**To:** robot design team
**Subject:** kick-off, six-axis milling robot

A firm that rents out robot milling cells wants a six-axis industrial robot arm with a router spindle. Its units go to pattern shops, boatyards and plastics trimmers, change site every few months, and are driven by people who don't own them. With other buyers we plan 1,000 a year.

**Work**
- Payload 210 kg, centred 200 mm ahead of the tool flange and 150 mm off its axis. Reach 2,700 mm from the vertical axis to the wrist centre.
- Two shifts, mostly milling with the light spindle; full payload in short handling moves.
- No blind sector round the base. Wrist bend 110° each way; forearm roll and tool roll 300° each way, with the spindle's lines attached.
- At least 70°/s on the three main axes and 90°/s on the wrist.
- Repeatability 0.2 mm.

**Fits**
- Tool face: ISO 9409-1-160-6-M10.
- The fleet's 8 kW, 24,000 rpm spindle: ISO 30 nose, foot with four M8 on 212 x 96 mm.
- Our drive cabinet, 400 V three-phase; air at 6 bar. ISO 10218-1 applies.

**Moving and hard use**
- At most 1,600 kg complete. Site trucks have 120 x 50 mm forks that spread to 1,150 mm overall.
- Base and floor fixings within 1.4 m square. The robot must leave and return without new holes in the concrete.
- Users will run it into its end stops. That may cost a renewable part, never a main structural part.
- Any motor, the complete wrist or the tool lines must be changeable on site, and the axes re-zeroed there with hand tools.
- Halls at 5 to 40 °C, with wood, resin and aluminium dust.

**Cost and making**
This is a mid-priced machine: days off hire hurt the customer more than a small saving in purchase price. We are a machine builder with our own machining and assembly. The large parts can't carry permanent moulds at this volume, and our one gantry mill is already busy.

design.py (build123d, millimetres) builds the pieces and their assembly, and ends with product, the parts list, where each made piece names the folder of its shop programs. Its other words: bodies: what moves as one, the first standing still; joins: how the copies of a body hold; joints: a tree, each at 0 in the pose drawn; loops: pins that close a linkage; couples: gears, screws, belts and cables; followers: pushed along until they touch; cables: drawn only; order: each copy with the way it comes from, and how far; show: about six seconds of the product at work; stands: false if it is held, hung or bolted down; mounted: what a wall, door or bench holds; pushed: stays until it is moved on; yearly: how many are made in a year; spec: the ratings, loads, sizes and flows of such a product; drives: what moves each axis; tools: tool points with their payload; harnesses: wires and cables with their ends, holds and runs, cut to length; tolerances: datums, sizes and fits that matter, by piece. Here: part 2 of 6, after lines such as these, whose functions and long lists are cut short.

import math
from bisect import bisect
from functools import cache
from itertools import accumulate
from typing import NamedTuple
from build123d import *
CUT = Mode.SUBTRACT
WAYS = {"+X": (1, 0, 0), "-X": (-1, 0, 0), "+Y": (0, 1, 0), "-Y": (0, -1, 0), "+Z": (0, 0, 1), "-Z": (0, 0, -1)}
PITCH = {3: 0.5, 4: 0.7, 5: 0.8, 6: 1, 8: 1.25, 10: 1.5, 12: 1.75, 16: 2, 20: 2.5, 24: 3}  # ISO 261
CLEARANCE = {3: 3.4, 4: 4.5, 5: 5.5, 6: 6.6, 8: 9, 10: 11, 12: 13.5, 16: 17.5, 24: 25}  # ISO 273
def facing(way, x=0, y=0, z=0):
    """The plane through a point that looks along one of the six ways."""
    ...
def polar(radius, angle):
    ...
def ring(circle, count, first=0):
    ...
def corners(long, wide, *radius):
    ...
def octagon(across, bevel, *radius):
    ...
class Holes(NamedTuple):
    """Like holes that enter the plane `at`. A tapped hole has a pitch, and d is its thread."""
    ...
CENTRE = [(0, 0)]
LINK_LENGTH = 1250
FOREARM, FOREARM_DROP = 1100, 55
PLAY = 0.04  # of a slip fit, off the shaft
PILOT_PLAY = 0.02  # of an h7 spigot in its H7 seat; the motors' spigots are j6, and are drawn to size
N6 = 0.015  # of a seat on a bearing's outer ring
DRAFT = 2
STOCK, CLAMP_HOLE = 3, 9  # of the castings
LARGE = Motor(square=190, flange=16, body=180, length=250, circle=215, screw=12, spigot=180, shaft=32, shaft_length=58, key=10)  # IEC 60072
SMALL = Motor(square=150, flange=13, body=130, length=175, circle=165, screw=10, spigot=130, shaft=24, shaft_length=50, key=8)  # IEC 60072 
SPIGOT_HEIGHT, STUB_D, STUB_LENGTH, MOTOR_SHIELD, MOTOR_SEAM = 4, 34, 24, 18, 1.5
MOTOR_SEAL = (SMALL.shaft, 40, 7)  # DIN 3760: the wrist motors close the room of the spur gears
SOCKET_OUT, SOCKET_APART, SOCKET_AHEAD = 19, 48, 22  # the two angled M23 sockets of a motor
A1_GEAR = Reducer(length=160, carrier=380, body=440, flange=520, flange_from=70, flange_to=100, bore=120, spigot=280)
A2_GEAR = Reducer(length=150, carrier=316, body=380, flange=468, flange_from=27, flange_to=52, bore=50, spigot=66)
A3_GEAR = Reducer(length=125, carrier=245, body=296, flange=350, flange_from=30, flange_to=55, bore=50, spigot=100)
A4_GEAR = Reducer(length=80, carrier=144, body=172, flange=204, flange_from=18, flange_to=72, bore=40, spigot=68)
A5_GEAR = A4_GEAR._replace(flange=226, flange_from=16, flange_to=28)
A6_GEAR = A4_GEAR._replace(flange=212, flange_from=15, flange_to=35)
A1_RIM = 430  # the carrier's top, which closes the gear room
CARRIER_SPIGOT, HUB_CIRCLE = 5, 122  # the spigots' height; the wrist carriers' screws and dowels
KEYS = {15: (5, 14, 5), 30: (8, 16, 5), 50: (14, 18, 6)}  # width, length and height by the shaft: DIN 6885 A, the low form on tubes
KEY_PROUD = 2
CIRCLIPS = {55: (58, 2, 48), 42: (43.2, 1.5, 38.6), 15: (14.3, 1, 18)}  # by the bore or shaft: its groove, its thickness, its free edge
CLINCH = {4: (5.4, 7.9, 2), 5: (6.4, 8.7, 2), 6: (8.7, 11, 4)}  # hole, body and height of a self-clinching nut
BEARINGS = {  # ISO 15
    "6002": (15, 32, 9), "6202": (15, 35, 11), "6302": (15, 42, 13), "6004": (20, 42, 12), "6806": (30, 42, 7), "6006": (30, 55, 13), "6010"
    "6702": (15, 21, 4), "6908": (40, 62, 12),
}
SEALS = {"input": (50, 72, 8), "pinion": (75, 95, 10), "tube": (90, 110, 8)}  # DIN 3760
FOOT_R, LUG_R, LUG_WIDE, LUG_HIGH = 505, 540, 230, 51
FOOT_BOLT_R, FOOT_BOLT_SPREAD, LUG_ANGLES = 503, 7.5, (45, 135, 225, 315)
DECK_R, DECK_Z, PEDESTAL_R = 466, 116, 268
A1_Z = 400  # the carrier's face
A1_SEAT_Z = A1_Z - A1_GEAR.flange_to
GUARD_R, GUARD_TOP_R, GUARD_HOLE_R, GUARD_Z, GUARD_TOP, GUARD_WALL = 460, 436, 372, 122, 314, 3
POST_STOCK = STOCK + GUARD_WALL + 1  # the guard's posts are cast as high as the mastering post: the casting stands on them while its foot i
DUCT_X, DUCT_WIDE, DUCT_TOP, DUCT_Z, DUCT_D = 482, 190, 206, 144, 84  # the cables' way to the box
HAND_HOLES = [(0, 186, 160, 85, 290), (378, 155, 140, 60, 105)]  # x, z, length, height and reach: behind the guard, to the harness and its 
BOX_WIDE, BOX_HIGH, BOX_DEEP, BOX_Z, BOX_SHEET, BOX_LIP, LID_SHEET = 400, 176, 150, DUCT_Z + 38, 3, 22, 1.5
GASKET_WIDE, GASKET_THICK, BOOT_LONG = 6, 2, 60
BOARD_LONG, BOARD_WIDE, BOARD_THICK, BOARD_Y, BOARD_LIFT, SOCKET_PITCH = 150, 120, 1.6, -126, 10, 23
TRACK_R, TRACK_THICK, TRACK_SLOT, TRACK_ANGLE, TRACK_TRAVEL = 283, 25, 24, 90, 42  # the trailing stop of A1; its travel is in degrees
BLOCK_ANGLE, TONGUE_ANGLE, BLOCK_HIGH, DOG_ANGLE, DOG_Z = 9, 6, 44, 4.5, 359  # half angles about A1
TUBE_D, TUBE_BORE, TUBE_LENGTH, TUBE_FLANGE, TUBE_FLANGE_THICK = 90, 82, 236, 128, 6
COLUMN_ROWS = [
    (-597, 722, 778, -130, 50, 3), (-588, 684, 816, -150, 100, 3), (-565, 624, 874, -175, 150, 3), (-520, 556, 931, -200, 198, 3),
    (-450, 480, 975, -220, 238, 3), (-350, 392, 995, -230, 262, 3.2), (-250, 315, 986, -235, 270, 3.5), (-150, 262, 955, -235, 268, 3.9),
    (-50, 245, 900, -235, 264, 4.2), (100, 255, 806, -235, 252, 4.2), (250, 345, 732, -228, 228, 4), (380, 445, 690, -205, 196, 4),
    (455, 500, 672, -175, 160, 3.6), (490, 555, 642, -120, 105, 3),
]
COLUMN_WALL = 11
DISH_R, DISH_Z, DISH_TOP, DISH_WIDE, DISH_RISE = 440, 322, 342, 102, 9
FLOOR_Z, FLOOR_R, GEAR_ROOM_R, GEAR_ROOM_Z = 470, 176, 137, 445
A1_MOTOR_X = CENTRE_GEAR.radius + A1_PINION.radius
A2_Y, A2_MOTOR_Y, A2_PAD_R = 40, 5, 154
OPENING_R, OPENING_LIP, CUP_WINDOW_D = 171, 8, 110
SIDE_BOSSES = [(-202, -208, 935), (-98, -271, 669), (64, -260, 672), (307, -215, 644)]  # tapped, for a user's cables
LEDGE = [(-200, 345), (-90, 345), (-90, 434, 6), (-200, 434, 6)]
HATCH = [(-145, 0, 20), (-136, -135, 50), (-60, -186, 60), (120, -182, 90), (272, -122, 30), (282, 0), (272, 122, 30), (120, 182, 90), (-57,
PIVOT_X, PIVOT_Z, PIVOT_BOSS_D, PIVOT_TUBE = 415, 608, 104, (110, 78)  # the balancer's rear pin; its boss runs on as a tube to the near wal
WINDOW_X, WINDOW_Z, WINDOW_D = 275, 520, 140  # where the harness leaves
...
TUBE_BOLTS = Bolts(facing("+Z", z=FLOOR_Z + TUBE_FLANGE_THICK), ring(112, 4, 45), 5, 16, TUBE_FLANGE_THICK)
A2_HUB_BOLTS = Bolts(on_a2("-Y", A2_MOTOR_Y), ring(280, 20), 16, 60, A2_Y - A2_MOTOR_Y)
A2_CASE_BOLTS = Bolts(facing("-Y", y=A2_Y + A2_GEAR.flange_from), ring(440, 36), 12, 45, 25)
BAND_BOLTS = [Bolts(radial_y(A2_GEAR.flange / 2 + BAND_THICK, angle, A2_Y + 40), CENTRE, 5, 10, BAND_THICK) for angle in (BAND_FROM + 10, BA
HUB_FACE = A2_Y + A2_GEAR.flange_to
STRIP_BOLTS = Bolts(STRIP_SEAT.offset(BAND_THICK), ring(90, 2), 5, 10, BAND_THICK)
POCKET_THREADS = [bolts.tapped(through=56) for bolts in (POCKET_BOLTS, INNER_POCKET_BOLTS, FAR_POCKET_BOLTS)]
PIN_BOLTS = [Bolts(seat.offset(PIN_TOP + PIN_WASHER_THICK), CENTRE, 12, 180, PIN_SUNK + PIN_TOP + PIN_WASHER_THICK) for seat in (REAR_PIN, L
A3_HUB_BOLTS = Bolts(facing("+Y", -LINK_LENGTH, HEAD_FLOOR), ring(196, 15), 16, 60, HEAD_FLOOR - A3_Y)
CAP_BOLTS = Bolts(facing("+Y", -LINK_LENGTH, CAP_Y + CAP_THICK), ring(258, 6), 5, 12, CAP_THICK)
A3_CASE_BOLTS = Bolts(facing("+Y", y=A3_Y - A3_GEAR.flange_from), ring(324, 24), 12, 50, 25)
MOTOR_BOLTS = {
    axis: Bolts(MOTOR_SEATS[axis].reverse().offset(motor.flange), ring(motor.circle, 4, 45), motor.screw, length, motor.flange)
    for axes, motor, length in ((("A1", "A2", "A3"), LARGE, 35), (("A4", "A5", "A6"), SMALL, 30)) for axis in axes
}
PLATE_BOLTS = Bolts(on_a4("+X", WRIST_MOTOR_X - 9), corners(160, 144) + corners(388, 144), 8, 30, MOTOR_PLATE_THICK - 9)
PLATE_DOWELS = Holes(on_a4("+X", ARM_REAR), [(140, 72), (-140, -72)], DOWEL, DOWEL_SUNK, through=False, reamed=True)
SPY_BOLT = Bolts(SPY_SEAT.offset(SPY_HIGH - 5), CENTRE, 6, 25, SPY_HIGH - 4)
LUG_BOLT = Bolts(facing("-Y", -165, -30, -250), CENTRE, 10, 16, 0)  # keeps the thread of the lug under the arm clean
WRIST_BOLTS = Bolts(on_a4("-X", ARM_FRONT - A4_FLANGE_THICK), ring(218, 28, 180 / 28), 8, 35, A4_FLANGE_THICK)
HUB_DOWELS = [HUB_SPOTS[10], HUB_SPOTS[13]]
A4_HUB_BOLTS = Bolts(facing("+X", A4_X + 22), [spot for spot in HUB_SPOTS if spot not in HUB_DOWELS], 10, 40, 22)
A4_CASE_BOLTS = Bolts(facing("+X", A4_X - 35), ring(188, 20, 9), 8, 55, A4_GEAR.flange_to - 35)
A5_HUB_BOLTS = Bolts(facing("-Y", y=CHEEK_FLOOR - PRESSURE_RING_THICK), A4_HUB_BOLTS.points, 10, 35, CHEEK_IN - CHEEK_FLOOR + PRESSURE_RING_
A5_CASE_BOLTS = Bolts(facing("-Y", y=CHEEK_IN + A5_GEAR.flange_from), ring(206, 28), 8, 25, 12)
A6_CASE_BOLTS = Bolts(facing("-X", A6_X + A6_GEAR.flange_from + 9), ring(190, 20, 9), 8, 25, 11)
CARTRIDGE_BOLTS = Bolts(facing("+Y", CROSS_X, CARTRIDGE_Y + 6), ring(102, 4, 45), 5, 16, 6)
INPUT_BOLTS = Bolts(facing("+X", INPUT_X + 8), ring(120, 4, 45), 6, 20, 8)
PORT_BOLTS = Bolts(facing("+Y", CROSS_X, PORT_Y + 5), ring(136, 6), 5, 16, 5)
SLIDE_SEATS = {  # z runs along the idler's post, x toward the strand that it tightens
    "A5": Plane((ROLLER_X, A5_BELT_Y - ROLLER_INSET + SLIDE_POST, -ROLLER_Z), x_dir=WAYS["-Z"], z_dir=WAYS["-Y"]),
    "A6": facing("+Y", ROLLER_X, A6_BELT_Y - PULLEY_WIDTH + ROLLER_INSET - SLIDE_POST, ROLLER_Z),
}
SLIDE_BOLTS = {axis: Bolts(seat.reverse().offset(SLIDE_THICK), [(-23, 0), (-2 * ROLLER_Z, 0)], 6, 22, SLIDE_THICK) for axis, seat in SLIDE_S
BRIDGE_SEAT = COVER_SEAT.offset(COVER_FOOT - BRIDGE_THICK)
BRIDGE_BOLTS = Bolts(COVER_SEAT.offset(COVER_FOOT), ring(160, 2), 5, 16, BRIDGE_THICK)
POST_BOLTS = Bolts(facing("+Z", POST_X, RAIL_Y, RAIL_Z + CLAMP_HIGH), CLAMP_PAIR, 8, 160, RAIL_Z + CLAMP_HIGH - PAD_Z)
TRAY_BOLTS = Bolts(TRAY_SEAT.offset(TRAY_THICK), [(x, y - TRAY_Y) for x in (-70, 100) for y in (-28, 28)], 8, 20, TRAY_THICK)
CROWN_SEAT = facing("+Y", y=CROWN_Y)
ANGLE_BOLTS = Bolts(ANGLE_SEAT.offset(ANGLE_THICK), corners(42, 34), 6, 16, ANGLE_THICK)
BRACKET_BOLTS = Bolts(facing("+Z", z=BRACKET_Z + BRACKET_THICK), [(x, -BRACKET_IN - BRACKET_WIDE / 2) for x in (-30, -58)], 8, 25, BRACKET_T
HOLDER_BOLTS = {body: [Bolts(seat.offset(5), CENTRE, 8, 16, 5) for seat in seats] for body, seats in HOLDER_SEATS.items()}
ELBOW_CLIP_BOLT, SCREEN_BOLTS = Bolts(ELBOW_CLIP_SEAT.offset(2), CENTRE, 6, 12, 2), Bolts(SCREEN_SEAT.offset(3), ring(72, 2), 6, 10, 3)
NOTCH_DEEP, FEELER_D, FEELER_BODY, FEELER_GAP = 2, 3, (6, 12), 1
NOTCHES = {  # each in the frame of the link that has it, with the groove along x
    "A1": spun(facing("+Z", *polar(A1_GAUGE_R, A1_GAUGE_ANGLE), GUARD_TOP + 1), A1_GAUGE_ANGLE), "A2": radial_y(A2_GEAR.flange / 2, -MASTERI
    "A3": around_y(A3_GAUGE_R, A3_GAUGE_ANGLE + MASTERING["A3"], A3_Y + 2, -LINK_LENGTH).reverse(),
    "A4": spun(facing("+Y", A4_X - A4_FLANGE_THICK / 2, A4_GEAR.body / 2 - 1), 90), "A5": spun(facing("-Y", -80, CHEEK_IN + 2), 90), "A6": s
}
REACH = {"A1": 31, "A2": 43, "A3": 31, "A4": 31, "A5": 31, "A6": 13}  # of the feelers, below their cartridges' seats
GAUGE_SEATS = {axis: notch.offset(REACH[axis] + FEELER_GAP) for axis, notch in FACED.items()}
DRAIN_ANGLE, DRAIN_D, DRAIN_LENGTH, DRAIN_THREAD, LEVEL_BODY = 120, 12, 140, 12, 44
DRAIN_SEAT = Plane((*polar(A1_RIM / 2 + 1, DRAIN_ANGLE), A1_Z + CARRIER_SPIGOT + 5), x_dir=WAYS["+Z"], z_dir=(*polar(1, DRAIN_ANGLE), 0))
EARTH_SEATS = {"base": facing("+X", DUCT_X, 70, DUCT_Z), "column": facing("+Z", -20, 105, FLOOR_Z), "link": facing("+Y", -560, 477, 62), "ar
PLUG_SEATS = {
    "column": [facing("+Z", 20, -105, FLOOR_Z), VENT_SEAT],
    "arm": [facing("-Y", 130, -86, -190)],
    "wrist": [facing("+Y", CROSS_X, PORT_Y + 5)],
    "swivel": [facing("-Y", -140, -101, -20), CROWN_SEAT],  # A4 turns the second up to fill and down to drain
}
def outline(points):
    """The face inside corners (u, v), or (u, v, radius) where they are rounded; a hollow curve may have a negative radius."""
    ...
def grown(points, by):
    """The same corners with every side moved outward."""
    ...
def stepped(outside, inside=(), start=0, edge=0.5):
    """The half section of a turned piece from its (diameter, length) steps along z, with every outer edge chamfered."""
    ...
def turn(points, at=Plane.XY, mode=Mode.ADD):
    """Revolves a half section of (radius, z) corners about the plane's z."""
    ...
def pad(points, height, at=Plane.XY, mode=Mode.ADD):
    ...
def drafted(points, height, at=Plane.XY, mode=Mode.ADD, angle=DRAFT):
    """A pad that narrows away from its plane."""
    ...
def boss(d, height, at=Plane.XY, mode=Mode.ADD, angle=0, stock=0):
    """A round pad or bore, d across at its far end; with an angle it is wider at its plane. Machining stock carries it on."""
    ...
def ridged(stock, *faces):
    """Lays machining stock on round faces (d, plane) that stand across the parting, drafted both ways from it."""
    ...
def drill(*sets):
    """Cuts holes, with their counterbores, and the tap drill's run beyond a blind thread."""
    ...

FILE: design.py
def keyway(bore, start, length, width):
    """Cuts a hub's keyway on +x."""
    pad([(0, -width / 2), (keyway_to(bore), -width / 2), (keyway_to(bore), width / 2), (0, width / 2)], length, Plane.XY.offset(start), CUT)


def keyway_to(bore):
    return bore / 2 + (KEY_PROUD if round(bore) in KEYS else 3) + 0.3  # DIN 6885


def key_seat(d, z):
    """The floor of a shaft's keyseat, on +x."""
    return facing("+X", d / 2 + KEY_PROUD - KEYS[d][2], 0, z)


def key_size(d, length=0):
    width, usual, height = KEYS[d]
    return width, length or usual, height


def key(at, width, length, height, mode=Mode.ADD):
    pad(corners(length, width, width / 2), height, at, mode)


def spanner_flats(across, start, length):
    """Cuts two flats, on +x and -x."""
    for side in (1, -1):
        pad(corners(20, across), length, facing("+Z", side * (across / 2 + 10), 0, start), CUT)


def tight_seat(size):
    """The (diameter, length) step that grips a bearing's outer ring."""
    return BEARINGS[size][1] - N6, BEARINGS[size][2]


def clip_groove(size):
    """The (diameter, length) step of a circlip's groove."""
    return CIRCLIPS[size][0], CIRCLIPS[size][1] + 0.1


def notch(at, length):
    """Cuts a mastering notch along the plane's x."""
    pad([(0, -NOTCH_DEEP), (NOTCH_DEEP + 1, 1), (-NOTCH_DEEP - 1, 1)], length, Plane(at.location * Plane.YZ.offset(-length / 2).location), CUT)


def gauge_holes(axis, sink=0, sink_d=0):
    """The thread of a mastering gauge, and the way of its feeler."""
    seat = GAUGE_SEATS[axis]
    if axis in ("A3", "A6"):
        return [Holes(seat, CENTRE, 8, 12, PITCH[8])]
    return [Holes(seat.offset(sink), CENTRE, 8, 9 + sink, PITCH[8], False, sink, sink_d), Holes(seat, CENTRE, 6.8, REACH[axis])]


def hub_dowel_holes(at, depth):
    return Holes(at, HUB_DOWELS, DOWEL, depth, reamed=True)


def plug_holes(body, depth):
    return [Holes(seat.offset(8), CENTRE, 16, 8 + depth, 1.5, True, 8, 26) for seat in PLUG_SEATS[body]]


def cored_seat(at, mode=CUT):
    """A balancer pin's seat as it is cast."""
    boss(PIN_ROOT - 14, PIN_SUNK, at.offset(STOCK).reverse(), mode, DRAFT)


def earth_hole(body, sink=0):
    return Holes(EARTH_SEATS[body].offset(sink), CENTRE, 8, 12 + sink, PITCH[8], False, sink, sink and 24)


# ================================================================ Flowing bodies
def section(x, y0, y1, z0, z1, above, below, slope, facets):
    """The outline across x, widest at z = 0. Fullness above and below: 2 is an ellipse, 6 nearly square. It leans in by the draft."""
    y, half, edges = (y0 + y1) / 2, (y1 - y0) / 2, []
    for high, power in ((z1, above), (z0, below)):
        lean = min(slope * abs(high), 0.6 * half) * min(power - 2, 1)
        turns = [k * math.pi / 400 for k in range(401)]
        rise = [math.sin(t) ** (2 / power) if 0 < k < 400 else 0 for k, t in enumerate(turns)]
        fine = [Vector(x, y + (half - lean * r) * math.copysign(abs(math.cos(t)) ** (2 / power), math.cos(t)), high * r) for t, r in zip(turns, rise)]
        run = [0, *accumulate((b - a).length for a, b in zip(fine, fine[1:]))]
        spots = [(bisect(run, s := run[-1] * k / 16) - 1, s) for k in range(1, 16)]
        points = [fine[0], *(fine[i] + (fine[i + 1] - fine[i]) * ((s - run[i]) / (run[i + 1] - run[i])) for i, s in spots), fine[-1]]
        ways = [Vector(0, -lean, way * high).normalized() * (run[-1] / 16) for way in (1, -1)]
        edges += map(Edge.make_line, fine[::40], fine[40::40]) if facets else [Edge.make_spline(points, ways, parameters=list(range(17)), scale=False)]
    return Wire(edges)


def even(rows, count=26):
    """Rows at even steps, on curves that pass through the given ones and never overshoot them."""
    steps = [math.hypot(b[0] - a[0], max(abs(v - u) for u, v in zip(a[1:5], b[1:5]))) for a, b in zip(rows, rows[1:])]
    rates = [[(v - u) / h for u, v in zip(a, b)] for a, b, h in zip(rows, rows[1:], steps)]
    slopes = [rates[0], *([2 * p * q / (p + q) if p * q > 0 else 0 for p, q in zip(a, b)] for a, b in zip(rates, rates[1:])), rates[-1]]
    out = []
    for i in range(count):
        s, k = i * sum(steps) / (count - 1), 0
        while k < len(steps) - 1 and s > steps[k]:
            s, k = s - steps[k], k + 1
        t, h = s / steps[k], steps[k]
        weights = ((1 + 2 * t) * (1 - t) ** 2, t * t * (3 - 2 * t), t * (1 - t) ** 2 * h, t * t * (t - 1) * h)
        out.append([sum(w * v for w, v in zip(weights, values)) for values in zip(rows[k], rows[k + 1], slopes[k], slopes[k + 1])])
    return out


def flowing(rows, at, wall=0, barrel=0, lean=DRAFT + 1, facets=False):
    """A smooth solid along x through the rows, or with a wall the room inside it. A barrel of that radius closes its first end."""
    rows = [(*row[:5], *(row[5] if isinstance(row[5], tuple) else (row[5], row[5]))) for row in rows]
    if wall:
        near = [(rows[max(k - 1, 0)], rows[min(k + 1, len(rows) - 1)]) for k in range(len(rows))]
        rows = [(r[0], *(r[i] - (-1) ** i * wall * math.hypot(1, (b[i] - a[i]) / (b[0] - a[0])) for i in range(1, 5)), *r[5:]) for r, (a, b) in zip(rows, near)]
    if barrel:
        x, y0, y1, z0, z1, *full = rows[0]
        shares = [(f, 1 - 1.3 * (1 - f) ** 4) for f in (0.12, 0.2, 0.3, 0.4, 0.5, 0.6, 0.7, 0.8, 0.87, 0.93, 0.97, 0.99, 1)]
        rows = [(x + barrel * (1 - math.sqrt(1 - f * f)), y0 * f, y1 * f, z0 * g, z1 * g, *full) for f, g in shares] + rows[1:]
    slope = math.tan(math.radians(lean))
    return Solid.make_loft([at.location * section(*row, slope, facets) for row in even(rows, 40 if barrel else 16 if facets else 26)], ruled=facets)


# ================================================================ Castings: the outside and the room within, each with its machining stock
@cache
def base_outside(stock=0):
    with BuildPart() as base:
        turn([(0, -stock), (FOOT_R + stock / 21, -stock), (FOOT_R - 2, 42, 14), (DECK_R + 4, 92, 20), (DECK_R, DECK_Z, 4), (PEDESTAL_R + 8, DECK_Z + 8, 24),
              (PEDESTAL_R, A1_SEAT_Z), (PEDESTAL_R - stock / 10, A1_SEAT_Z + stock), (0, A1_SEAT_Z + stock)])
        for angle in LUG_ANGLES:
            lug = [(400, -LUG_WIDE / 2 - 50), (LUG_R, -LUG_WIDE / 2, 36), (LUG_R, LUG_WIDE / 2, 36), (400, LUG_WIDE / 2 + 50)]
            drafted(grown(lug, stock * math.tan(math.radians(6))), LUG_HIGH + 2 + stock, Plane.XY.offset(-stock).rotated((0, 0, angle)), angle=6)
            drafted([(250, -12), (390, -12), (390, 12), (250, 12)], 150, Plane.XY.offset(DECK_Z - 6).rotated((0, 0, angle)))  # rib
        for x, y in GUARD_BOLTS.points:
            boss(24, GUARD_TOP - GUARD_WALL - DECK_Z + 6, facing("+Z", x, y, DECK_Z - 6), angle=DRAFT, stock=stock and POST_STOCK)
        boss(22, GUARD_TOP + 7 - DECK_Z, NOTCHES["A1"].offset(DECK_Z - GUARD_TOP - 7), angle=DRAFT, stock=stock)
        duct = [(240, -DUCT_WIDE / 2), (DUCT_X + 12, -DUCT_WIDE / 2, 8), (DUCT_X + 12, DUCT_WIDE / 2, 8), (240, DUCT_WIDE / 2)]
        drafted(duct, DUCT_TOP - 40, Plane.XY.offset(40))
    return base.part


@cache
def base_room(stock=0):
    bore = A1_GEAR.body / 2 - stock
    with BuildPart() as room:
        turn([(0, -10), (FOOT_R - 19, -10), (FOOT_R - 19, 38, 10), (DECK_R - 10, 84, 20), (DECK_R - 16, DECK_Z - 14, 8), (PEDESTAL_R - 6, DECK_Z - 6, 36),
              (PEDESTAL_R - 12, 226, 20), (bore, 262 + stock), (bore, A1_SEAT_Z + 10), (0, A1_SEAT_Z + 10)])
        for x, y in FOOT_BOLTS.points:
            boss(78, 120, facing("+Z", x, y, -15), CUT)
        pad([(60, -73), (DUCT_Z + HOLDER_HIGH, -73, 16), (DUCT_Z + HOLDER_HIGH, 73, 16), (60, 73)], DUCT_X - 220, facing("+X", 200))
        boss(DUCT_D, 44, facing("+X", DUCT_X - 30, 0, DUCT_Z))
        for x, z, long, high, half in HAND_HOLES:
            pad(corners(high, long, 28), 2 * half, facing("+Y", x, -half, z))
    return room.part


BASE_HOLES = [
    FOOT_BOLTS.clear(45, 56), A1_CASE_BOLTS.tapped(), GUARD_BOLTS.tapped(), BOX_BOLTS.tapped(through=20), earth_hole("base"),
    Holes(facing("+Z", HOLDER_SEATS["base"][0].origin.X, 0, DUCT_TOP), CENTRE, 8, 14, PITCH[8]),
]
BASE_CLAMPS = Holes(facing("+Z", z=DECK_Z + 10), ring(840, 8, 22.5), CLAMP_HOLE, 30)  # for the machine's clamps


@cache
def make_base():
    with BuildPart() as base:
        add(base_outside())
        add(base_room(), mode=CUT)
        pad(corners(BOX_HIGH + 8, DUCT_WIDE + 20), 20, BOX_SEAT, CUT)
        notch(NOTCHES["A1"], 30)
        drill(*BASE_HOLES, BASE_CLAMPS)
    return base.part


def bell(extra=0):
    """Half section of the column's dish and of the bell over the A1 reducer."""
    return [(0, DISH_Z), (DISH_R, DISH_Z), (DISH_R, DISH_TOP, 7), (DISH_R - DISH_WIDE, DISH_TOP + DISH_RISE, 18), (316, 424, 26), (190, 462), (0, 466 + extra)]


def link_side(y, x):
    """Plan of what the link arm's hub takes out of the column's far side."""
    return [(-700, y), (x, y, 8), (x + 42, 300), (-700, 300)]


@cache
def column_outside(stock=0):
    with BuildPart() as column:
        add(flowing(COLUMN_ROWS, Plane.XZ))
        boss(2 * OPENING_R - 4, 200, on_a2("+Y", -300), CUT, 1.2)
        fillet(column.edges(Select.LAST).filter_by(lambda edge: edge.geom_type == GeomType.BSPLINE and edge.bounding_box().max.Y < -100), OPENING_LIP)
        pad(corners(1400, 800), -200, Plane.XY.offset(DISH_TOP), CUT)
        pad(link_side(A2_Y - 3, -95), 800, Plane.XY.offset(300), CUT)
        boss(A2_GEAR.carrier + 8, 15, on_a2("+Y", A2_Y - 15), angle=10, stock=stock)
        turn(bell())
        boss(PIVOT_BOSS_D, PIN_Y - 60, facing("+Y", PIVOT_X, 60, PIVOT_Z), angle=DRAFT + 1, stock=stock)
        cored_seat(REAR_PIN)
        drafted([(-31, -42, 10), (34, -42, 10), (34, 42, 10), (-31, 42, 10)], A2_STOP_Y + stock - 20, A2_STOP.offset(20 - A2_STOP_Y), angle=1.2)
        for x, y, z in SIDE_BOSSES:
            boss(24, 44, facing("-Y", x, y + 44, z), angle=5)
        drafted(LEDGE, 170, Plane.XZ.offset(125))
        for holes in POCKET_THREADS:
            for point in holes.points:
                boss(44, 90, Plane(holes.at.location * Pos(*point, -90)), angle=5, stock=stock)
    return column.part


@cache
def column_room(stock=0):
    with BuildPart() as room:
        add(flowing(COLUMN_ROWS[2:-1], Plane.XZ, COLUMN_WALL, facets=True))
        pad(corners(1400, 800), -200, Plane.XY.offset(DISH_TOP), CUT)
        pad(link_side(A2_Y - 18, -84), 800, Plane.XY.offset(300), CUT)
        turn(bell(1), mode=CUT)
        boss(2 * OPENING_R + 20, 380, on_a2("-Y", A2_Y), CUT, 1.2)
        boss(CUP_WINDOW_D, OPENING_R + 40, on_a2("+X", -62))
        boss(CUP_WINDOW_D, OPENING_R + 30, on_a2("-Z", -72))
        outer, bore = (d / 2 for d in PIVOT_TUBE)
        turn([(0, -220), (outer, -220), (outer, 110, 120), (outer + 36, 220), (0, 220)], facing("+Y", PIVOT_X, 0, PIVOT_Z), CUT)
        turn(stepped([(2 * bore, PIN_Y - PIN_SUNK - PIN_FLOOR + 130)], start=-130, edge=12), facing("+Y", PIVOT_X, 0, PIVOT_Z))
        pad(corners(56, 110, 26), 90, facing("-X", PIVOT_X, -60, PIVOT_Z))
        pad(HATCH, 420, Plane.XY.offset(620))
        boss(2 * OPENING_R - 4, 340 + A2_Y - 18, on_a2("-Y", A2_Y - 18), angle=1.2)
        boss(WINDOW_D, 200, facing("+Y", WINDOW_X, 80, WINDOW_Z), angle=1.2)
        boss(2 * A2_PAD_R, 20, on_a2("-Y", A2_MOTOR_Y + 20), CUT, 10, stock)
        boss(24, 16, GAUGE_SEATS["A2"].offset(-16), CUT, 10)
        boss(2 * FLOOR_R, 40 + STOCK, Plane.XY.offset(FLOOR_Z - 40), CUT)
        pad(corners(LARGE.square + 4, LARGE.square + 4, 22), 60 + STOCK, facing("+Z", A1_MOTOR_X, 0, FLOOR_Z - 60), CUT)
    return room.part


@cache
def column_underside(stock=0):
    """The room under the bell, with the pocket of the A1 gears."""
    with BuildPart() as room:
        turn([(0, DISH_Z - 10), (418, DISH_Z - 10), (418, DISH_Z + 5), (339, DISH_Z + 12), (324, DISH_Z + 25), (308, 404), (299, 413), (A1_RIM / 2 + 3, 435), (A1_RIM / 2 - stock / 12, A1_Z - stock),
              (GEAR_ROOM_R + stock / 45, A1_Z - stock), (GEAR_ROOM_R - 1, GEAR_ROOM_Z), (0, GEAR_ROOM_Z)])
        boss(82, GEAR_ROOM_Z - A1_Z + 10, facing("+Z", A1_MOTOR_X, 0, A1_Z - 10))
        pad([polar(r, side * DOG_ANGLE - TRACK_ANGLE) for r, side in ((TRACK_R - 22, 1), (TRACK_R - 22, -1), (350, -1), (350, 1))], 80, Plane.XY.offset(DOG_Z), CUT)  # the dog that meets the trailing stop
    return room.part


def motor_seat(motor, at, through, depth, seal=None):
    """Cuts a motor's pilot, the seat of the shaft seal behind it, and the way for the pinion."""
    steps = [(motor.spigot, SPIGOT_HEIGHT + 1), *([SEALS[seal][1:]] if seal else []), (through, depth)]
    turn(stepped(steps, edge=0.0), at, CUT)


MOTOR_PAD = corners(LARGE.square + 6, LARGE.square + 6, 12)
GUARD_ACCESS = Holes(facing("+Z", z=DISH_Z + 30), [polar(math.hypot(*GUARD_BOLTS.points[0]), 69)], 16, 30)  # A1 brings it over each screw of the guard
A1_GAUGE_HOLES = gauge_holes("A1", 6, 22)
DRAIN_HOLES = [
    Holes(DRAIN_SEAT.offset(112), CENTRE, DRAIN_D + 2, 50), Holes(DRAIN_SEAT.offset(1), CENTRE, DRAIN_D - 1.5, A1_RIM / 2 - GEAR_ROOM_R + 8),
    Holes(DRAIN_SEAT.offset(1), CENTRE, DRAIN_D, DRAIN_THREAD + 4, 1.5, False),
]
BRACKET_THREADS = BRACKET_BOLTS.tapped(through=18, sink=5, sink_d=22)
COLUMN_HOLES = [
    A1_HUB_BOLTS.clear(STOCK), A2_HUB_BOLTS.clear(), MOTOR_BOLTS["A1"].tapped(), MOTOR_BOLTS["A2"].tapped(), TUBE_BOLTS.tapped(), *POCKET_THREADS,
    PIN_BOLTS[0].tapped(through=PIN_FLOOR), *DRAIN_HOLES, earth_hole("column", STOCK), BRACKET_THREADS,
    *(Holes(facing("-Y", *spot), CENTRE, 8, 10, PITCH[8], False) for spot in SIDE_BOSSES),
    GUARD_ACCESS, Holes(STAY_SEAT.offset(STOCK), CENTRE, 12, 20, PITCH[12], False, STOCK, 38), *A1_GAUGE_HOLES, *gauge_holes("A2"), *plug_holes("column", 26),
    Holes(TAIL_SEAT.offset(-18).reverse(), CENTRE, 8, 18, PITCH[8]), *(bolts.tapped(through=16, sink=14, sink_d=46) for bolts in HOLDER_BOLTS["column"]),
]
DISH_CLAMPS = Holes(facing("+Z", z=DISH_Z + 30), [polar(375, a) for a in (-120, -90, -60, *range(48, 105, 14), *range(132, 161, 14))], CLAMP_HOLE, 30)  # for the machine's clamps


@cache
def make_column():
    with BuildPart() as column:
        add(column_outside())
        add(column_room(), mode=CUT)
        add(column_underside(), mode=CUT)
        motor_seat(LARGE, MOTOR_SEATS["A1"], 80, 12, "pinion")
        motor_seat(LARGE, MOTOR_SEATS["A2"], A2_GEAR.spigot, 24, "input")
        boss(A1_GEAR.spigot, -CARRIER_SPIGOT - 1, GEAR_SEATS["A1"], CUT)
        pad(MOTOR_PAD, STOCK, MOTOR_SEATS["A1"].reverse(), CUT)
        turn(stepped([(TUBE_D, 30), (TUBE_FLANGE + 2, STOCK)], start=FLOOR_Z - 30, edge=0.0), mode=CUT)
        boss(PIN_ROOT, -PIN_SUNK, REAR_PIN, CUT)
        boss(STOP_ROOT, -STOP_SUNK - 2, A2_STOP, CUT)
        drill(*COLUMN_HOLES, DISH_CLAMPS)
    return column.part


@cache
def link_outside(stock=0):
    with BuildPart() as link:
        add(flowing(LINK_ROWS, Plane.XZ.offset(-LINK_PARTING), barrel=LINK_ROWS[0][2]))
        turn([(0, HUB_FACE - stock), (A2_GEAR.flange / 2 - 0.5 - stock / 50, HUB_FACE - stock), (HUB_R, LINK_PARTING), (HUB_R - 1, HUB_END, 14), (0, HUB_END)], facing("+Y"))
        boss(2 * HEAD_PAD_R, 30, A3_CARRIER_SEAT.offset(-30), angle=20, stock=stock)
        drafted(corners(24, 12, 4), 12 + stock, NOTCHES["A3"].offset(-12))
        boss(PIVOT_BOSS_D, PIN_Y - LINK_PARTING, LINK_PIN.offset(LINK_PARTING - PIN_Y), angle=5, stock=stock)
        cored_seat(LINK_PIN)
        for angle, out, radius in A2_LUGS:
            lug = [(-60, -LUG_D / 2), (out, -LUG_D / 2, radius), (out, LUG_D / 2, radius), (-60, LUG_D / 2)]
            drafted(lug, 8, around_y(A2_STOP_R, angle, LINK_PARTING))
            drafted(lug, LINK_PARTING - LUG_Y, around_y(A2_STOP_R, angle, LINK_PARTING).reverse())
        boss(22, 7, around_y(A2_STOP_R - 2, A2_LUGS[0][0], LUG_Y - 1), CUT, 15)
        turn([(0, HEAD_FLOOR + 2 * STOCK), (HEAD_BORE_R - 2, HEAD_FLOOR + 2 * STOCK), (HEAD_BORE_R + 3, 470), (0, 470)], facing("+Y", -LINK_LENGTH), CUT)
    return link.part


@cache
def link_pockets():
    """The pockets between the ribs, down to the back wall. They round off sooner than the outside does, which leaves 8 mm or more in the flanges."""
    rows = [(x, y0 + 10, y1 - 10, back + LINK_WALL, 900, (6, 3.3)) for x, y0, y1, back, *_ in LINK_ROWS[1:10]]
    with BuildPart() as pockets:
        for points in LINK_POCKETS:
            drafted(grown([(z, x, r) for x, z, r in points], 3.4), 340, facing("+Y", y=140), angle=1.1)
        add(flowing(rows, Plane.XZ.offset(-LINK_PARTING - 2), lean=0), mode=Mode.INTERSECT)
    return pockets.part


@cache
def link_room(stock=0):
    bore = A2_GEAR.body / 2
    with BuildPart() as room:
        turn([(0, HUB_FACE - 10), (bore - stock, HUB_FACE - 10), (bore - stock, HUB_FACE + 30), (bore + 4, HUB_FACE + 30), (HUB_R - 15, HUB_FACE + 40, 12),
              (HUB_R - 12, HUB_END - 14, 14), (0, HUB_END - 14)], facing("+Y"))
        drafted([(-48, -48, 47), (75, -48), (75, 48), (-48, 48, 47)], PIN_SUNK + PIN_FLOOR, LINK_PIN.offset(-PIN_SUNK - PIN_FLOOR), CUT, -DRAFT)  # the pin's boss runs into the hub's wall
        with BuildPart():
            add(flowing(LINK_ROWS[6:-1], Plane.XZ.offset(-LINK_PARTING), 12))
            boss(2 * HUB_R - 64, 200, facing("+Y", y=LINK_PARTING + 1), Mode.INTERSECT)
    return room.part

LINK_HOLES = [
    A2_CASE_BOLTS.tapped(), A3_HUB_BOLTS.clear(), CAP_BOLTS.tapped(), STRIP_BOLTS.tapped(through=14), *(bolts.tapped(sink=8, sink_d=46) for bolts in HOLDER_BOLTS["link"]),
    PIN_BOLTS[1].tapped(through=PIN_FLOOR), earth_hole("link", 8),
]
LINK_CLAMPS = Holes(facing("+Y", y=490), [(-84, -1060), (88, -1060), (-84, -640), (88, -640), (-120, -290), (65, -290)], CLAMP_HOLE, 75)  # drain the pockets and take the machine's clamps


@cache
def make_link_arm():
    with BuildPart() as link:
        add(link_outside())
        add([link_pockets(), link_room()], mode=CUT)
        boss(2 * CAP_R + 2, 80, facing("+Y", -LINK_LENGTH, CAP_Y), CUT)
        boss(2 * HEAD_BORE_R - 7, 2 * STOCK, facing("+Y", -LINK_LENGTH, HEAD_FLOOR), CUT)
        boss(PIN_ROOT, -PIN_SUNK, LINK_PIN, CUT)
        boss(A3_GEAR.spigot, -CARRIER_SPIGOT - 1, A3_CARRIER_SEAT, CUT)
        notch(NOTCHES["A3"], 26)
        drill(*LINK_HOLES, LINK_CLAMPS)
    return link.part


A3_FACE = A3_Y - A3_GEAR.flange_to


def straddle(points, near, far):
    """A drafted pad of (x, z) corners on both sides of the parting at y = 0."""
    drafted(points, near, Plane.XZ)
    drafted([(z, x, *r) for x, z, *r in points], far, facing("+Y"))


@cache
def arm_outside(stock=0):
    with BuildPart() as arm:
        add(flowing(ARM_ROWS, Plane.XZ))
        ends = [(ARM_FRONT - stock / 2, -150), (ARM_REAR + stock / 2, -150), (ARM_REAR + 2 * stock, 0), (ARM_REAR + stock / 2, 150), (ARM_FRONT - stock / 2, 150), (ARM_FRONT - 2 * stock, 0)]
        pad(ends, 700, Plane.XY.offset(-400), Mode.INTERSECT)
        boss(2 * A3_BOSS_R, A3_FACE - 20, facing("+Y", y=20), angle=1.5, stock=stock)
        straddle([(PAD_FROM, 0), (PAD_TO + 90, 0), (PAD_TO + 90, PAD_Z + 6), (PAD_FROM, PAD_Z + 6, 6)], 68, 46)
        straddle([(-222, -170), (-196, -262, 30), (-130, -282, 20), (-100, -200)], 32, 50)
        for x in sorted({x for x, _ in TRAY_BOLTS.points}):
            spots = [TRAY_SEAT.from_local_coords((x + u, 0, w)) for u, w in ((-22, -44), (22, -44), (18, 4), (-18, 4))]
            straddle([(spot.X, spot.Z) for spot in spots], 46, 46)
        drafted([(-100, -44), (36, -38, 14), (36, 38, 14), (-100, 44)], A3_STOP_Y + stock, A3_STOP.offset(-A3_STOP_Y), angle=1.5)
        boss(20, 12, ELBOW_CLIP_SEAT.offset(-12), angle=10)
        boss(2 * A3_BOSS_R + 16, 70, facing("-Y", y=A3_FACE + STOCK + 70), CUT, angle=DRAFT)
        boss(2 * A3_POCKET_R, 80, facing("+Y", y=A3_MOTOR_Y - 80 - STOCK), CUT, angle=12)
        turn([(0, A3_CUP_Y), (A3_GEAR.body / 2 - 7, A3_CUP_Y, 12), (A3_GEAR.body / 2 - 3, A3_FACE + 10), (0, A3_FACE + 10)], facing("+Y"), CUT)
        boss(26, 5, SPY_SEAT.offset(-1), CUT, angle=-40)
        boss(10, 30, facing("+Y", -288, -118, -158), CUT, 5)
        with BuildPart(mode=CUT):
            boss(BADGE_D, 40, facing("+Y", BADGE_X, -140, -FOREARM_DROP), angle=4)
            boss(2 * BADGE_FLOOR, 200, on_a4("+X", BADGE_X).rotated((0, 0, -3)).offset(-100), CUT)  # the floor follows the arm's taper
    return arm.part


GEAR_HATCH = corners(440, 118, 40)
PINION_SEATS, PINION_BOSS_D = [on_a4("+X", CROSS_WALL_X, side * MOTOR_PITCH) for side in (1, -1)], 80  # the long pinions have their noses in bearings
ARM_PILOT = 190


@cache
def arm_room(stock=0):
    with BuildPart() as room:
        add(flowing(ARM_ROWS, Plane.XZ, ARM_WALL))
        pad(corners(700, 400), ARM_REAR - ARM_FRONT - 84, on_a4("+X", ARM_FRONT + 56), Mode.INTERSECT)
        pad(corners(700, 400), 14, on_a4("+X", CROSS_WALL_X - 20), CUT)
        boss(100, 22 + stock, on_a4("+X", CROSS_WALL_X - 22), CUT)
        for seat in IDLER_SEATS.values():
            boss(44, seat.origin.X + stock - 40, facing("+X", 40, 0, seat.origin.Z), CUT, angle=DRAFT)
        for seat in PINION_SEATS:
            boss(PINION_BOSS_D, 24 + stock, seat.offset(-24), CUT)
        boss(2 * A3_POCKET_R + 30, 100, facing("+Y", y=-153), CUT, angle=12)
        boss(2 * A3_BOSS_R - 12, 80, facing("-Y", y=A3_CUP_Y + 60), CUT)
        pad([(PAD_FROM + 6, PAD_Z - 32), (PAD_TO, PAD_Z - 32), (PAD_TO, 130), (PAD_FROM + 6, 130)], 300, Plane.XZ.offset(-150), CUT)
        boss(ARM_PILOT - 2 * stock, 90, on_a4("+X", ARM_FRONT - 20))
        boss(62, 60, on_a4("+X", CROSS_WALL_X - 40))
        pad(GEAR_HATCH, 60, on_a4("+X", ARM_REAR - 40))
        boss(140, 60, on_a4("+X", ARM_REAR - 40))
        pad([(-56, -24, 10), (22, -24, 10), (22, 24, 10), (-56, 24, 10)], A3_STOP_Y - STOP_SUNK - 68, A3_STOP.offset(60 - A3_STOP_Y))
    return room.part


SPY_HOLE = Holes(SPY_SEAT.offset(2), [(20, 0)], 14, 28)  # a look at the A4 coupling and its seal
A4_BEARING_SEAT = [(BEARINGS["6010"][1] - 0.04, BEARINGS["6010"][2]), (72, 8)]  # stays tight when the light alloy is warm; the bearings in these seats have C3 play
NOSE_BEARING_SEAT = [tight_seat("6908"), (56, 2)]
TRAY_PADS = [(-100, -30), (130, -30), (130, 80), (-100, 80)]
ARM_HOLES = [
    A3_CASE_BOLTS.tapped(), MOTOR_BOLTS["A3"].tapped(), WRIST_BOLTS.tapped(), PLATE_BOLTS.tapped(), POST_BOLTS.tapped(),
    TRAY_BOLTS.tapped(), HOLDER_BOLTS["arm"][0].tapped(), ELBOW_CLIP_BOLT.tapped(), SPY_BOLT.tapped(), SPY_HOLE, LUG_BOLT.tapped(sink=12, sink_d=22), *plug_holes("arm", 14),
    *(Holes(seat, CENTRE, 16, 22, through=False, reamed=True) for seat in IDLER_SEATS.values()), earth_hole("arm"),
]
END_CLAMPS = Holes(on_a4("+X", CROSS_WALL_X), corners(90, 84) + corners(124, 84) + corners(140, 56) + [(-12, -60), (12, -60)], CLAMP_HOLE, 24)  # take the machine's clamps, and are plugged


@cache
def make_arm():
    with BuildPart() as arm:
        add(arm_outside())
        add(arm_room(), mode=CUT)
        pad([(PAD_FROM - 10, PAD_Z), (PAD_TO, PAD_Z, 10), (PAD_TO, PAD_Z + 30), (PAD_FROM - 10, PAD_Z + 30)], 200, Plane.XZ.offset(-47), CUT)
        pad(TRAY_PADS, 12, TRAY_SEAT, CUT)
        motor_seat(LARGE, MOTOR_SEATS["A3"], 62, 30)
        boss(2 * A3_POCKET_R - 3, -STOCK, MOTOR_SEATS["A3"], CUT)
        boss(2 * A3_BOSS_R + 12, STOCK, facing("+Y", y=A3_FACE), CUT)
        boss(A3_GEAR.body, A3_GEAR.flange_to - A3_GEAR.length - 2, facing("+Y", y=A3_FACE), CUT)
        turn(stepped([SEALS["input"][1:], (62, 14)], edge=0.0), facing("-Y", y=A3_CUP_Y), CUT)
        turn(stepped(A4_BEARING_SEAT, edge=0.0), on_a4("-X", CROSS_WALL_X), CUT)
        for seat in PINION_SEATS:
            turn(stepped(NOSE_BEARING_SEAT, edge=0.0), seat.reverse(), CUT)
        boss(STOP_ROOT, -STOP_SUNK - 2, A3_STOP, CUT)
        drill(*ARM_HOLES, PLATE_DOWELS, END_CLAMPS)
    return arm.part


NECK_FACE = A4_X - A4_GEAR.flange_to


@cache
def wrist_outside(stock=0):
    with BuildPart() as body:
        add(flowing(WRIST_ROWS, Plane.XY))
        with BuildPart(mode=CUT):
            pad(SWING, 400, Plane.XZ.offset(-200))
            pad([(CHEEK_IN - 9, -200), (CHEEK_IN - 2, 0), (CHEEK_IN - 9, 200), (200, 200), (200, -200)], 700, Plane.YZ.offset(-350), Mode.INTERSECT)
        turn([(0, CHEEK_OUT), (COVER_D / 2 + 1, CHEEK_OUT), (CHEEK_R, CHEEK_OUT + 12, 14), (CHEEK_R, CHEEK_IN), (0, CHEEK_IN)], facing("+Y"))
        turn([(0, NECK_X - 12), (A4_GEAR.flange / 2, NECK_X), (A4_GEAR.flange / 2, NECK_FACE), (0, NECK_FACE)], facing("+X"))
        for way in ("+Z", "-Z"):  # the pad of the A5 belt's slide
            drafted([(x + ROLLER_X - 6, WAYS[way][2] * (y + CHEEK_IN - 3)) for x, y in corners(54, 16)], 53, facing(way))
        boss(PORT_RIM + 2, PORT_Y - 40, facing("+Y", CROSS_X, 40))
        ridged(stock, (COVER_D + 2, facing("-Y", y=CHEEK_OUT)), (2 * CHEEK_R, facing("+Y", y=CHEEK_IN)), (A4_GEAR.flange, facing("+X", NECK_FACE)), (PORT_RIM + 2, facing("+Y", CROSS_X, PORT_Y)))
    return body.part


@cache
def wrist_room(stock=0):
    with BuildPart() as room:
        for roof, start, end in ((CHEEK_ROOF, 30, 170), (PULLEY_ROOF, 170, CROSS_X + 42)):  # a belt passes flat between the roof and the rear pulleys, and round their flanges
            pad([(roof, -68, 18), (CHEEK_FLOOR - 3, -72, 8), (CHEEK_FLOOR - 3, 72, 8), (roof, 68, 18)], end - start, Plane.YZ.offset(start))
        with BuildPart():  # the bevel gears' room follows the rounded outside
            pad([(160, 0, 46), (217, -82, 24), (300, -80, 16), (300, 80, 16), (217, 82, 24)], 80 - CARTRIDGE_Y - 3, Plane.XZ.offset(-80))
            pad([(-70, -88), (24, -88), (76, -61, 6), (76, 61, 6), (24, 88), (-70, 88)], 160, Plane.YZ.offset(150), Mode.INTERSECT)
        pad([(164, 0, 44), (216, -74, 24), (288, -74, 16), (288, 74, 16), (216, 74, 24)], 56, Plane.XZ.offset(-CARTRIDGE_Y + 20))
        boss(CARTRIDGE_D + 22, 42, facing("-Y", CROSS_X, CARTRIDGE_Y - 10), CUT)
        boss(2 * CHEEK_HOLE_R, 100, facing("-Y", y=CHEEK_FLOOR - 3))
        boss(80, 60, facing("-Y", ROLLER_GATE, A6_BELT_Y))
        boss(62, 40, facing("-Y", y=CHEEK_IN + 15))
        boss(CARTRIDGE_D - 2 * stock, 80, facing("-Y", CROSS_X, CARTRIDGE_Y + 10))
        boss(PORT_D - 2 * stock, 60, facing("+Y", CROSS_X, 60))
        boss(INPUT_D - 2 * stock, 80, facing("+X", 290))
    return room.part


PAD_THREADS = [Holes(seat, CENTRE, 6, 10, PITCH[6], False) for seat in A5_STOPS]
A5_GAUGE_HOLES = gauge_holes("A5", GAUGE_SEATS["A5"].origin.Y - CHEEK_OUT, 17)
CHEEK_SEAT = facing("-Y", y=CHEEK_FLOOR)
CHEEK_HOLES = [Holes(CHEEK_SEAT, A5_HUB_BOLTS.points, CLEARANCE[A5_HUB_BOLTS.d], CHEEK_IN - CHEEK_FLOOR), hub_dowel_holes(CHEEK_SEAT, CHEEK_IN - CHEEK_FLOOR)]
WRIST_HOLES = [
    A4_CASE_BOLTS.tapped(), CARTRIDGE_BOLTS.tapped(), INPUT_BOLTS.tapped(), PORT_BOLTS.tapped(), *PAD_THREADS, BRIDGE_BOLTS.tapped(),
    SLIDE_BOLTS["A5"].tapped(through=13), SLIDE_BOLTS["A6"].tapped(through=12),
]
SLIDE_PLATE = [(x + (SLIDE_HEAD - SLIDE_TAIL) / 2, y, r) for x, y, r in corners(SLIDE_HEAD + SLIDE_TAIL, SLIDE_WIDE, 5)]
WRIST_CLAMPS = [  # for the machine's clamps; they end up as the slides' slots and threads
    Holes(facing(side, ROLLER_X, y), ring(2 * ROLLER_Z, 2), 5, 26) for side, y in (("-Y", CHEEK_OUT), ("+Y", CHEEK_IN + 6))
]
RECESS_ENDS, SLIDE_WAY = {1: SLIDE_HEAD + ROLLER_TRAVEL, -1: -SLIDE_TAIL - JACK_OUT - JACK_HEAD}, SLIDE_POST_D + 1
SLIDE_RECESSES = {axis: [(RECESS_ENDS[u], y, r) for u, y, r in corners(2, wide, 10)] for axis, wide in (("A5", 28), ("A6", 42))}


@cache
def make_wrist_body():
    with BuildPart() as body:
        add(wrist_outside())
        add(wrist_room(), mode=CUT)
        boss(A4_GEAR.body, 30, facing("+X", INPUT_X), CUT)
        boss(PORT_D - 1, 10, facing("+Y", CROSS_X, CARTRIDGE_Y), CUT)
        boss(PORT_D, -PORT_LEAD, PORT_SEAT, CUT, PORT_LEAD_ANGLE)
        boss(2 * CHEEK_HOLE_R - 3, 10, CHEEK_SEAT, CUT)
        boss(A5_GEAR.spigot, -20, CHEEK_SEAT, CUT)
        boss(BRIDGE_LONG + 2, BRIDGE_THICK, BRIDGE_SEAT, CUT)
        boss(2 * CHEEK_R + 2, 10, GEAR_SEATS["A5"], CUT)
        for axis, seat in SLIDE_SEATS.items():
            pad(SLIDE_RECESSES[axis], -12, seat, CUT)
            key(seat, SLIDE_WAY, SLIDE_WAY + 2 * ROLLER_TRAVEL, 18, CUT)
        drill(*WRIST_HOLES, *CHEEK_HOLES, *A5_GAUGE_HOLES)
    return body.part


SWIVEL_FACE, NOSE_FACE = CHEEK_IN + A5_GEAR.flange_to, A6_X + A6_GEAR.flange_to


@cache
def swivel_outside(stock=0):
    with BuildPart() as swivel:
        turn([(0, SWIVEL_FACE), (SWIVEL_R, SWIVEL_FACE), (SWIVEL_R, -20, 200), (SWIVEL_R - 14, SWIVEL_END - 6, 56), (0, SWIVEL_END)], facing("+Y"))
        turn([(0, 20), (74, 20), (NOSE_R, 132, 60), (NOSE_R, -NOSE_FACE), (0, -NOSE_FACE)], facing("-X"))
        boss(CROWN_D, -18, CROWN_SEAT)
        ridged(stock, (2 * SWIVEL_R, facing("-Y", y=SWIVEL_FACE)), (2 * NOSE_R, facing("-X", NOSE_FACE)), (CROWN_D, CROWN_SEAT))
    return swivel.part


@cache
def swivel_room(stock=0):
    bore = A5_GEAR.body / 2 - stock
    with BuildPart() as room:
        turn([(0, SWIVEL_FACE - 30), (bore, SWIVEL_FACE - 30), (bore, SWIVEL_FACE + 24), (90, SWIVEL_FACE + 24), (100, -44, 10), (88, SWIVEL_END - 18, 44), (0, SWIVEL_END - 12)], facing("+Y"))
        boss(66, 40, facing("-X", -88), CUT)
        turn([(0, -NOSE_WALL_X), (66, -NOSE_WALL_X), (78, 122), (78, 190), (0, 190)], facing("-X"))
        x, _, z = PLUG_SEATS["swivel"][0].origin  # a channel leads from the plug past the A6 reducer's case
        pad([(x - 9, -60), (x - 9, -90, 3), (x + 17, -90, 6), (NOSE_WALL_X - 2, -60)], 16, Plane.XY.offset(z - 6))
    return room.part


OIL_WAYS = Holes(facing("-X", NOSE_WALL_X), ring(84, 2), 9, 34)
SWIVEL_HOLES = [A5_CASE_BOLTS.tapped(), A6_CASE_BOLTS.tapped(), ANGLE_BOLTS.tapped(), *plug_holes("swivel", 24)]


@cache
def make_swivel_housing():
    with BuildPart() as swivel:
        add(swivel_outside())
        add(swivel_room(), mode=CUT)
        boss(A5_GEAR.flange + 6, 40, facing("-Y", y=SWIVEL_FACE), CUT)
        boss(A6_GEAR.body, 60, facing("-X", A6_X + A6_GEAR.length + 2), CUT)
        turn(stepped([tight_seat("6004"), (36, 14)], edge=0.0), facing("+X", NOSE_WALL_X), CUT)
        drill(*SWIVEL_HOLES, OIL_WAYS)
    return swivel.part


# ================================================================ Standard parts
@cache
def make_screw(d, length):  # ISO 4762
    head, socket = {3: (5.5, 2.5), 4: (7, 3), 5: (8.5, 4), 6: (10, 5), 8: (13, 6), 10: (16, 8), 12: (18, 10), 16: (24, 14)}[d]
    with BuildPart() as screw:
        turn([(0, -length), (d / 2, -length), (d / 2, 0), (head / 2, 0), (head / 2, 0.9 * d), (head / 2 - 0.1 * d, d), (0, d)])
        pad(ring(socket / math.cos(math.pi / 6), 6), d, Plane.XY.offset(0.45 * d), CUT)
    return screw.part


@cache
def make_hex_bolt(d, length, flats, head):  # ISO 4017
    with BuildPart() as bolt:
        boss(d, -length)
        pad(ring(flats / math.cos(math.pi / 6), 6), head)
    return bolt.part


@cache
def make_thin_nut(d, flats, high):  # ISO 4035
    with BuildPart() as nut:
        pad(ring(flats / math.cos(math.pi / 6), 6), high)
        boss(d, high, mode=CUT)
    return nut.part


@cache
def make_ring(bore, outside, width, edge=0.3):
    """A bearing, bush or shaft seal, to its sizes."""
    with BuildPart() as part:
        turn(stepped([(outside, width)], [(bore, width)], edge=edge))
    return part.part


@cache
def make_circlip(size):
    """Its lugs are left off."""
    groove, thick, edge = CIRCLIPS[size]
    with BuildPart() as clip:
        boss(max(groove, edge), thick)
        boss(min(groove, edge), thick, mode=CUT)
        pad(corners(size, 0.15 * size), thick, facing("+Z", size / 2), CUT)
    return clip.part


@cache
def make_o_ring(bore, cord):
    with BuildPart() as part:
        Torus((bore + cord) / 2, cord / 2)
    return part.part


@cache
def make_key(d, length=0):
    with BuildPart() as part:
        key(Plane.XY, *key_size(d, length))
    return part.part


@cache
def make_dowel():  # ISO 2338
    with BuildPart() as dowel:
        turn(stepped([(DOWEL, DOWEL_LENGTH)]))
    return dowel.part


@cache
def make_diamond_pin():
    """A pin with a pressed shank. Its upper half is relieved on +x and -x, so that it bears only across the line to its round mate."""
    with BuildPart() as pin:
        add(make_dowel())
        turn(stepped([(DOWEL + N6, DOWEL_LENGTH / 2)]))
        for side in (1, -1):
            pad([(side * u * DOWEL, v * DOWEL) for u, v in ((0.1, 0.6), (0.4, 0), (0.1, -0.6), (1, -0.6), (1, 0.6))], DOWEL_LENGTH, Plane.XY.offset(DOWEL_LENGTH / 2), CUT)
    return pin.part


@cache
def make_plug(d, head, length):  # DIN 908
    with BuildPart() as plug:
        turn(stepped([(d, length), (head, 3)], start=-length, edge=0.4))
        pad(ring(0.58 * d, 6), 8, Plane.XY.offset(-4), CUT)
    return plug.part


@cache
def make_spacer(d, flats, length, stud):
    """A hexagon spacer with a stud below and a thread above."""
    with BuildPart() as spacer:
        pad(ring(flats / math.cos(math.pi / 6), 6, 30), length)
        boss(stud, -stud - 2)
        drill(Holes(Plane.XY.offset(length), CENTRE, d, 2 * d))
    return spacer.part


@cache
def make_lock_nut(d, flats, high):  # ISO 7040
    with BuildPart() as nut:
        pad(ring(flats / math.cos(math.pi / 6), 6), 0.74 * high)
        boss(0.94 * flats, high)
        boss(d, high, mode=CUT)
    return nut.part


@cache
def make_clinch_nut(d):
    hole, body, high = CLINCH[d]
    with BuildPart() as nut:
        turn(stepped([(hole, 0.9), (body, high)], [(d, high + 0.9)], -0.9, edge=0.0))
    return nut.part


@cache
def make_round(*steps, start=0):
    """A solid round part from its (diameter, length) steps: a cap, stud, buffer or valve."""
    with BuildPart() as part:
        turn(stepped(steps, start=start, edge=0.4))
    return part.part


GROMMET_D = DUCT_D + 2


@cache
def make_grommet():
    """Its boot is tied round the harness in the duct."""
    with BuildPart() as grommet:
        turn([(TRUNK_D / 2 + 1, -BOOT_LONG), (TRUNK_D / 2 + 3, -BOOT_LONG), (DUCT_D / 2 - 0.5, -36), (DUCT_D / 2 - 0.5, 2), (DUCT_D / 2 - 2, 2), (DUCT_D / 2 - 2, -35)])
        turn(stepped([(GROMMET_D + 0.4, BOX_SHEET), (GROMMET_D + 6, 2)], [(DUCT_D - 4, BOX_SHEET + 2)], edge=1))
    return grommet.part


@cache
def make_standoff():
    with BuildPart() as standoff:
        boss(4.2, BOARD_LIFT)
        boss(3, BOARD_LIFT, mode=CUT)
    return standoff.part


# ================================================================ Servo motors, bought whole
def motor_stations(motor):
    """Where the front bearing, the winding, the brake, the rear bearing and the resolver begin, going back."""
    return -8, -30, -motor.body + 8, -motor.length + 28, -motor.length + 15


def motor_sockets(motor):
    """The mouths of the power and the resolver socket."""
    return [(motor.square / 2 + SOCKET_OUT - 4, side * SOCKET_APART / 2, SOCKET_AHEAD + 20 - motor.length) for side in (1, -1)]


@cache
def make_motor_case(motor):
    front, winding, brake, rear, resolver = motor_stations(motor)
    holes, across = ring(motor.circle, 4, 45), motor.square - 8
    with BuildPart() as case:
        pad(octagon(across, 14, 6), motor.body - motor.flange, Plane.XY.offset(-motor.body))
        drill(Holes(Plane.XY, holes, 3.4 * motor.screw, motor.body))
        pad(octagon(across - 14, 0.22 * across, 8), motor.length - motor.body, Plane.XY.offset(-motor.length))
        chamfer(case.edges().group_by(Axis.Z)[0], 3)
        pad(octagon(motor.square, 13), motor.flange, Plane.XY.offset(-motor.flange))
        turn(stepped([(motor.spigot, SPIGOT_HEIGHT + 1)], start=-1))
        turn([(0, -motor.length - STUB_LENGTH), (STUB_D / 2 - 2, -motor.length - STUB_LENGTH, 5), (STUB_D / 2, -motor.length), (0, -motor.length)])
        pad(ring(STUB_D + 8, 6), -6, Plane.XY.offset(-motor.length))
        for z in (-motor.flange - MOTOR_SEAM, MOTOR_SHIELD - motor.body):  # the seams between the stator's housing and its end shields
            extrude(Pos(0, 0, z) * (outline(octagon(across + 2, 14)) - outline(octagon(across - 2 * MOTOR_SEAM, 14))), MOTOR_SEAM, dir=WAYS["+Z"], mode=CUT)
        for x, y, z in motor_sockets(motor):
            pad(corners(26, 26, 4), 30, facing("+X", x - 30, y, z - SOCKET_AHEAD))
            turn([(0, -38), (13.5, -38, 8), (13.5, 0), (0, 0)], facing("+Z", x, y, z))
        cap_screws = Holes(facing("-Z", z=-motor.length), ring(0.8 * across, 4, 22.5), 10, 5)
        drill(Holes(Plane.XY, holes, CLEARANCE[motor.screw], motor.flange), cap_screws)
        add([cap_screws.at.location * Pos(*spot, -cap_screws.depth) * make_screw(4, 6) for spot in cap_screws.points])
        seat, room = motor.shaft + 28, 0.76 * motor.square
        steps = [(64, 11), (seat, rear - resolver), (room - 16, brake - rear), (room, winding + 9 - brake), (seat, 13), (motor.shaft + 1, 20)]
        turn(stepped(steps, start=resolver - 11, edge=0.0), mode=CUT)
        if motor is SMALL:
            boss(*MOTOR_SEAL[1:], facing("-Z", z=SPIGOT_HEIGHT), CUT)
    return case.part


@cache
def make_motor_stator(motor):
    _, winding, brake, _, _ = motor_stations(motor)
    room, stack = 0.76 * motor.square, winding - brake - 34
    with BuildPart() as stator:
        turn(stepped([(room - 10, 15), (room, stack), (room - 10, 15)], [(0.45 * motor.square + 1.5, stack + 30)], brake + 4, edge=2))
    return stator.part


@cache
def make_motor_rotor(motor):
    front, winding, brake, rear, resolver = motor_stations(motor)
    steps = [(motor.shaft - PLAY, rear - resolver + 10), (motor.shaft + 6, brake + 19 - rear), (0.45 * motor.square, winding - brake - 34),
             (motor.shaft + 6, 24), (motor.shaft - PLAY, 13 - front + SPIGOT_HEIGHT), (motor.shaft, motor.shaft_length - SPIGOT_HEIGHT)]
    with BuildPart() as rotor:
        turn(stepped(steps, start=resolver - 10))
        key(facing("+X", motor.shaft / 2 - 4, 0, motor.shaft_length - 22), width=motor.key - PLAY, length=36, height=7)
    return rotor.part


@cache
def make_motor_brake(motor):
    _, _, brake, rear, _ = motor_stations(motor)
    across = 0.76 * motor.square - 16
    with BuildPart() as part:
        turn(stepped([(across, brake - rear - 10), (across - 14, 3), (across - 2, 5)], [(motor.shaft + 7, brake - rear - 2)], rear))
    return part.part


LOBES = 29


def crank_ring(gear):
    return ring(gear.bore / 2 + 0.41 * gear.carrier, 3, 60)

@cache
def make_reducer_case(gear, axis):
    bolts, seat, sink = {
        "A1": (A1_CASE_BOLTS, GEAR_SEATS["A1"], 0), "A2": (A2_CASE_BOLTS, A2_CASE_SEAT, 0), "A3": (A3_CASE_BOLTS, GEAR_SEATS["A3"], 0),
        "A4": (A4_CASE_BOLTS, GEAR_SEATS["A4"], 17), "A5": (A5_CASE_BOLTS, GEAR_SEATS["A5"], 0), "A6": (A6_CASE_BOLTS, GEAR_SEATS["A6"], 9),
    }[axis]
    length, first = gear.length, 14 if axis == "A1" else 2
    outside = [(gear.body - 2, gear.flange_from - first), (gear.flange, gear.flange_to - gear.flange_from), (gear.body - PILOT_PLAY, length - gear.flange_to)]
    inside = [(gear.carrier + 1, 0.4 * length - first), (0.97 * gear.carrier, 0.3 * length), (gear.carrier + 1, 0.26 * length), (gear.bore + 1, 0.04 * length)]
    with BuildPart() as case:
        turn(stepped([step for step in outside if step[1]], inside, first, edge=0.8))
        with BuildSketch(Plane.XY.offset(0.41 * length)):
            with PolarLocations(0.485 * gear.carrier, LOBES + 1):
                Circle(0.018 * gear.carrier)
        extrude(amount=0.28 * length)
        drill(bolts.clear(sink).seen_from(seat))
        if axis == "A2":
            drill(*(band.tapped().seen_from(seat) for band in BAND_BOLTS))
        if axis in ("A4", "A6"):
            drill(Holes(Plane.XY.offset(gear.flange_to), ring(gear.flange, len(bolts.points)), 9, 6))
        if axis not in ("A1", "A3"):
            notch(Plane(seat.location.inverse() * NOTCHES[axis].location), 30 if axis == "A2" else 16)
    return case.part


def carrier_seal(gear):
    """Bore and cord of the O-ring in the carrier's face."""
    return {A1_GEAR: (412, 4), A2_GEAR: (230, 3), A3_GEAR: (150, 3), A4_GEAR: (76, 2)}[gear]


@cache
def make_reducer_carrier(gear):
    bolts, seat = {A1_GEAR: (A1_HUB_BOLTS, GEAR_SEATS["A1"]), A2_GEAR: (A2_HUB_BOLTS, GEAR_SEATS["A2"]), A3_GEAR: (A3_HUB_BOLTS, A3_CARRIER_SEAT), A4_GEAR: (A4_HUB_BOLTS, GEAR_SEATS["A4"])}[gear]
    length, journal, (seal, cord) = gear.length, 0.88 * gear.carrier - PLAY, carrier_seal(gear)
    with BuildPart() as carrier:
        turn(stepped([(gear.carrier, 0.3 * length), (journal, 0.1 * length)], [(gear.bore, 0.4 * length)]))
        hollow = gear.bore + 12 * (gear is A1_GEAR)
        turn(stepped([(gear.spigot - PILOT_PLAY, CARRIER_SPIGOT + 1)], [(hollow, CARRIER_SPIGOT + 1)], -CARRIER_SPIGOT))
        turn(stepped([(journal, 0.1 * length), (gear.carrier, 0.04 * length)], [(gear.bore, 0.14 * length)], 0.7 * length))
        if gear is A1_GEAR:
            turn(stepped([(A1_RIM, 12)], [(gear.bore + 40, 12)]))
        for x, y in crank_ring(gear):
            boss(0.17 * gear.carrier, 0.34 * length, facing("+Z", -x, -y, 0.38 * length))
        drill(Holes(Plane.XY.offset(length), crank_ring(gear), 0.08 * gear.carrier, 0.8 * length), bolts.tapped().seen_from(seat)._replace(through=True))
        if gear is A4_GEAR:
            drill(hub_dowel_holes(Plane.XY.reverse(), DOWEL_SUNK))
        turn(stepped([(seal + 2.8 * cord, 0.78 * cord)], [(seal + 0.1 * cord, 0.78 * cord)], edge=0.0), mode=CUT)
    return carrier.part


def make_main_bearing(gear):
    return make_ring(0.88 * gear.carrier, gear.carrier + 1, 0.1 * gear.length - 0.05)
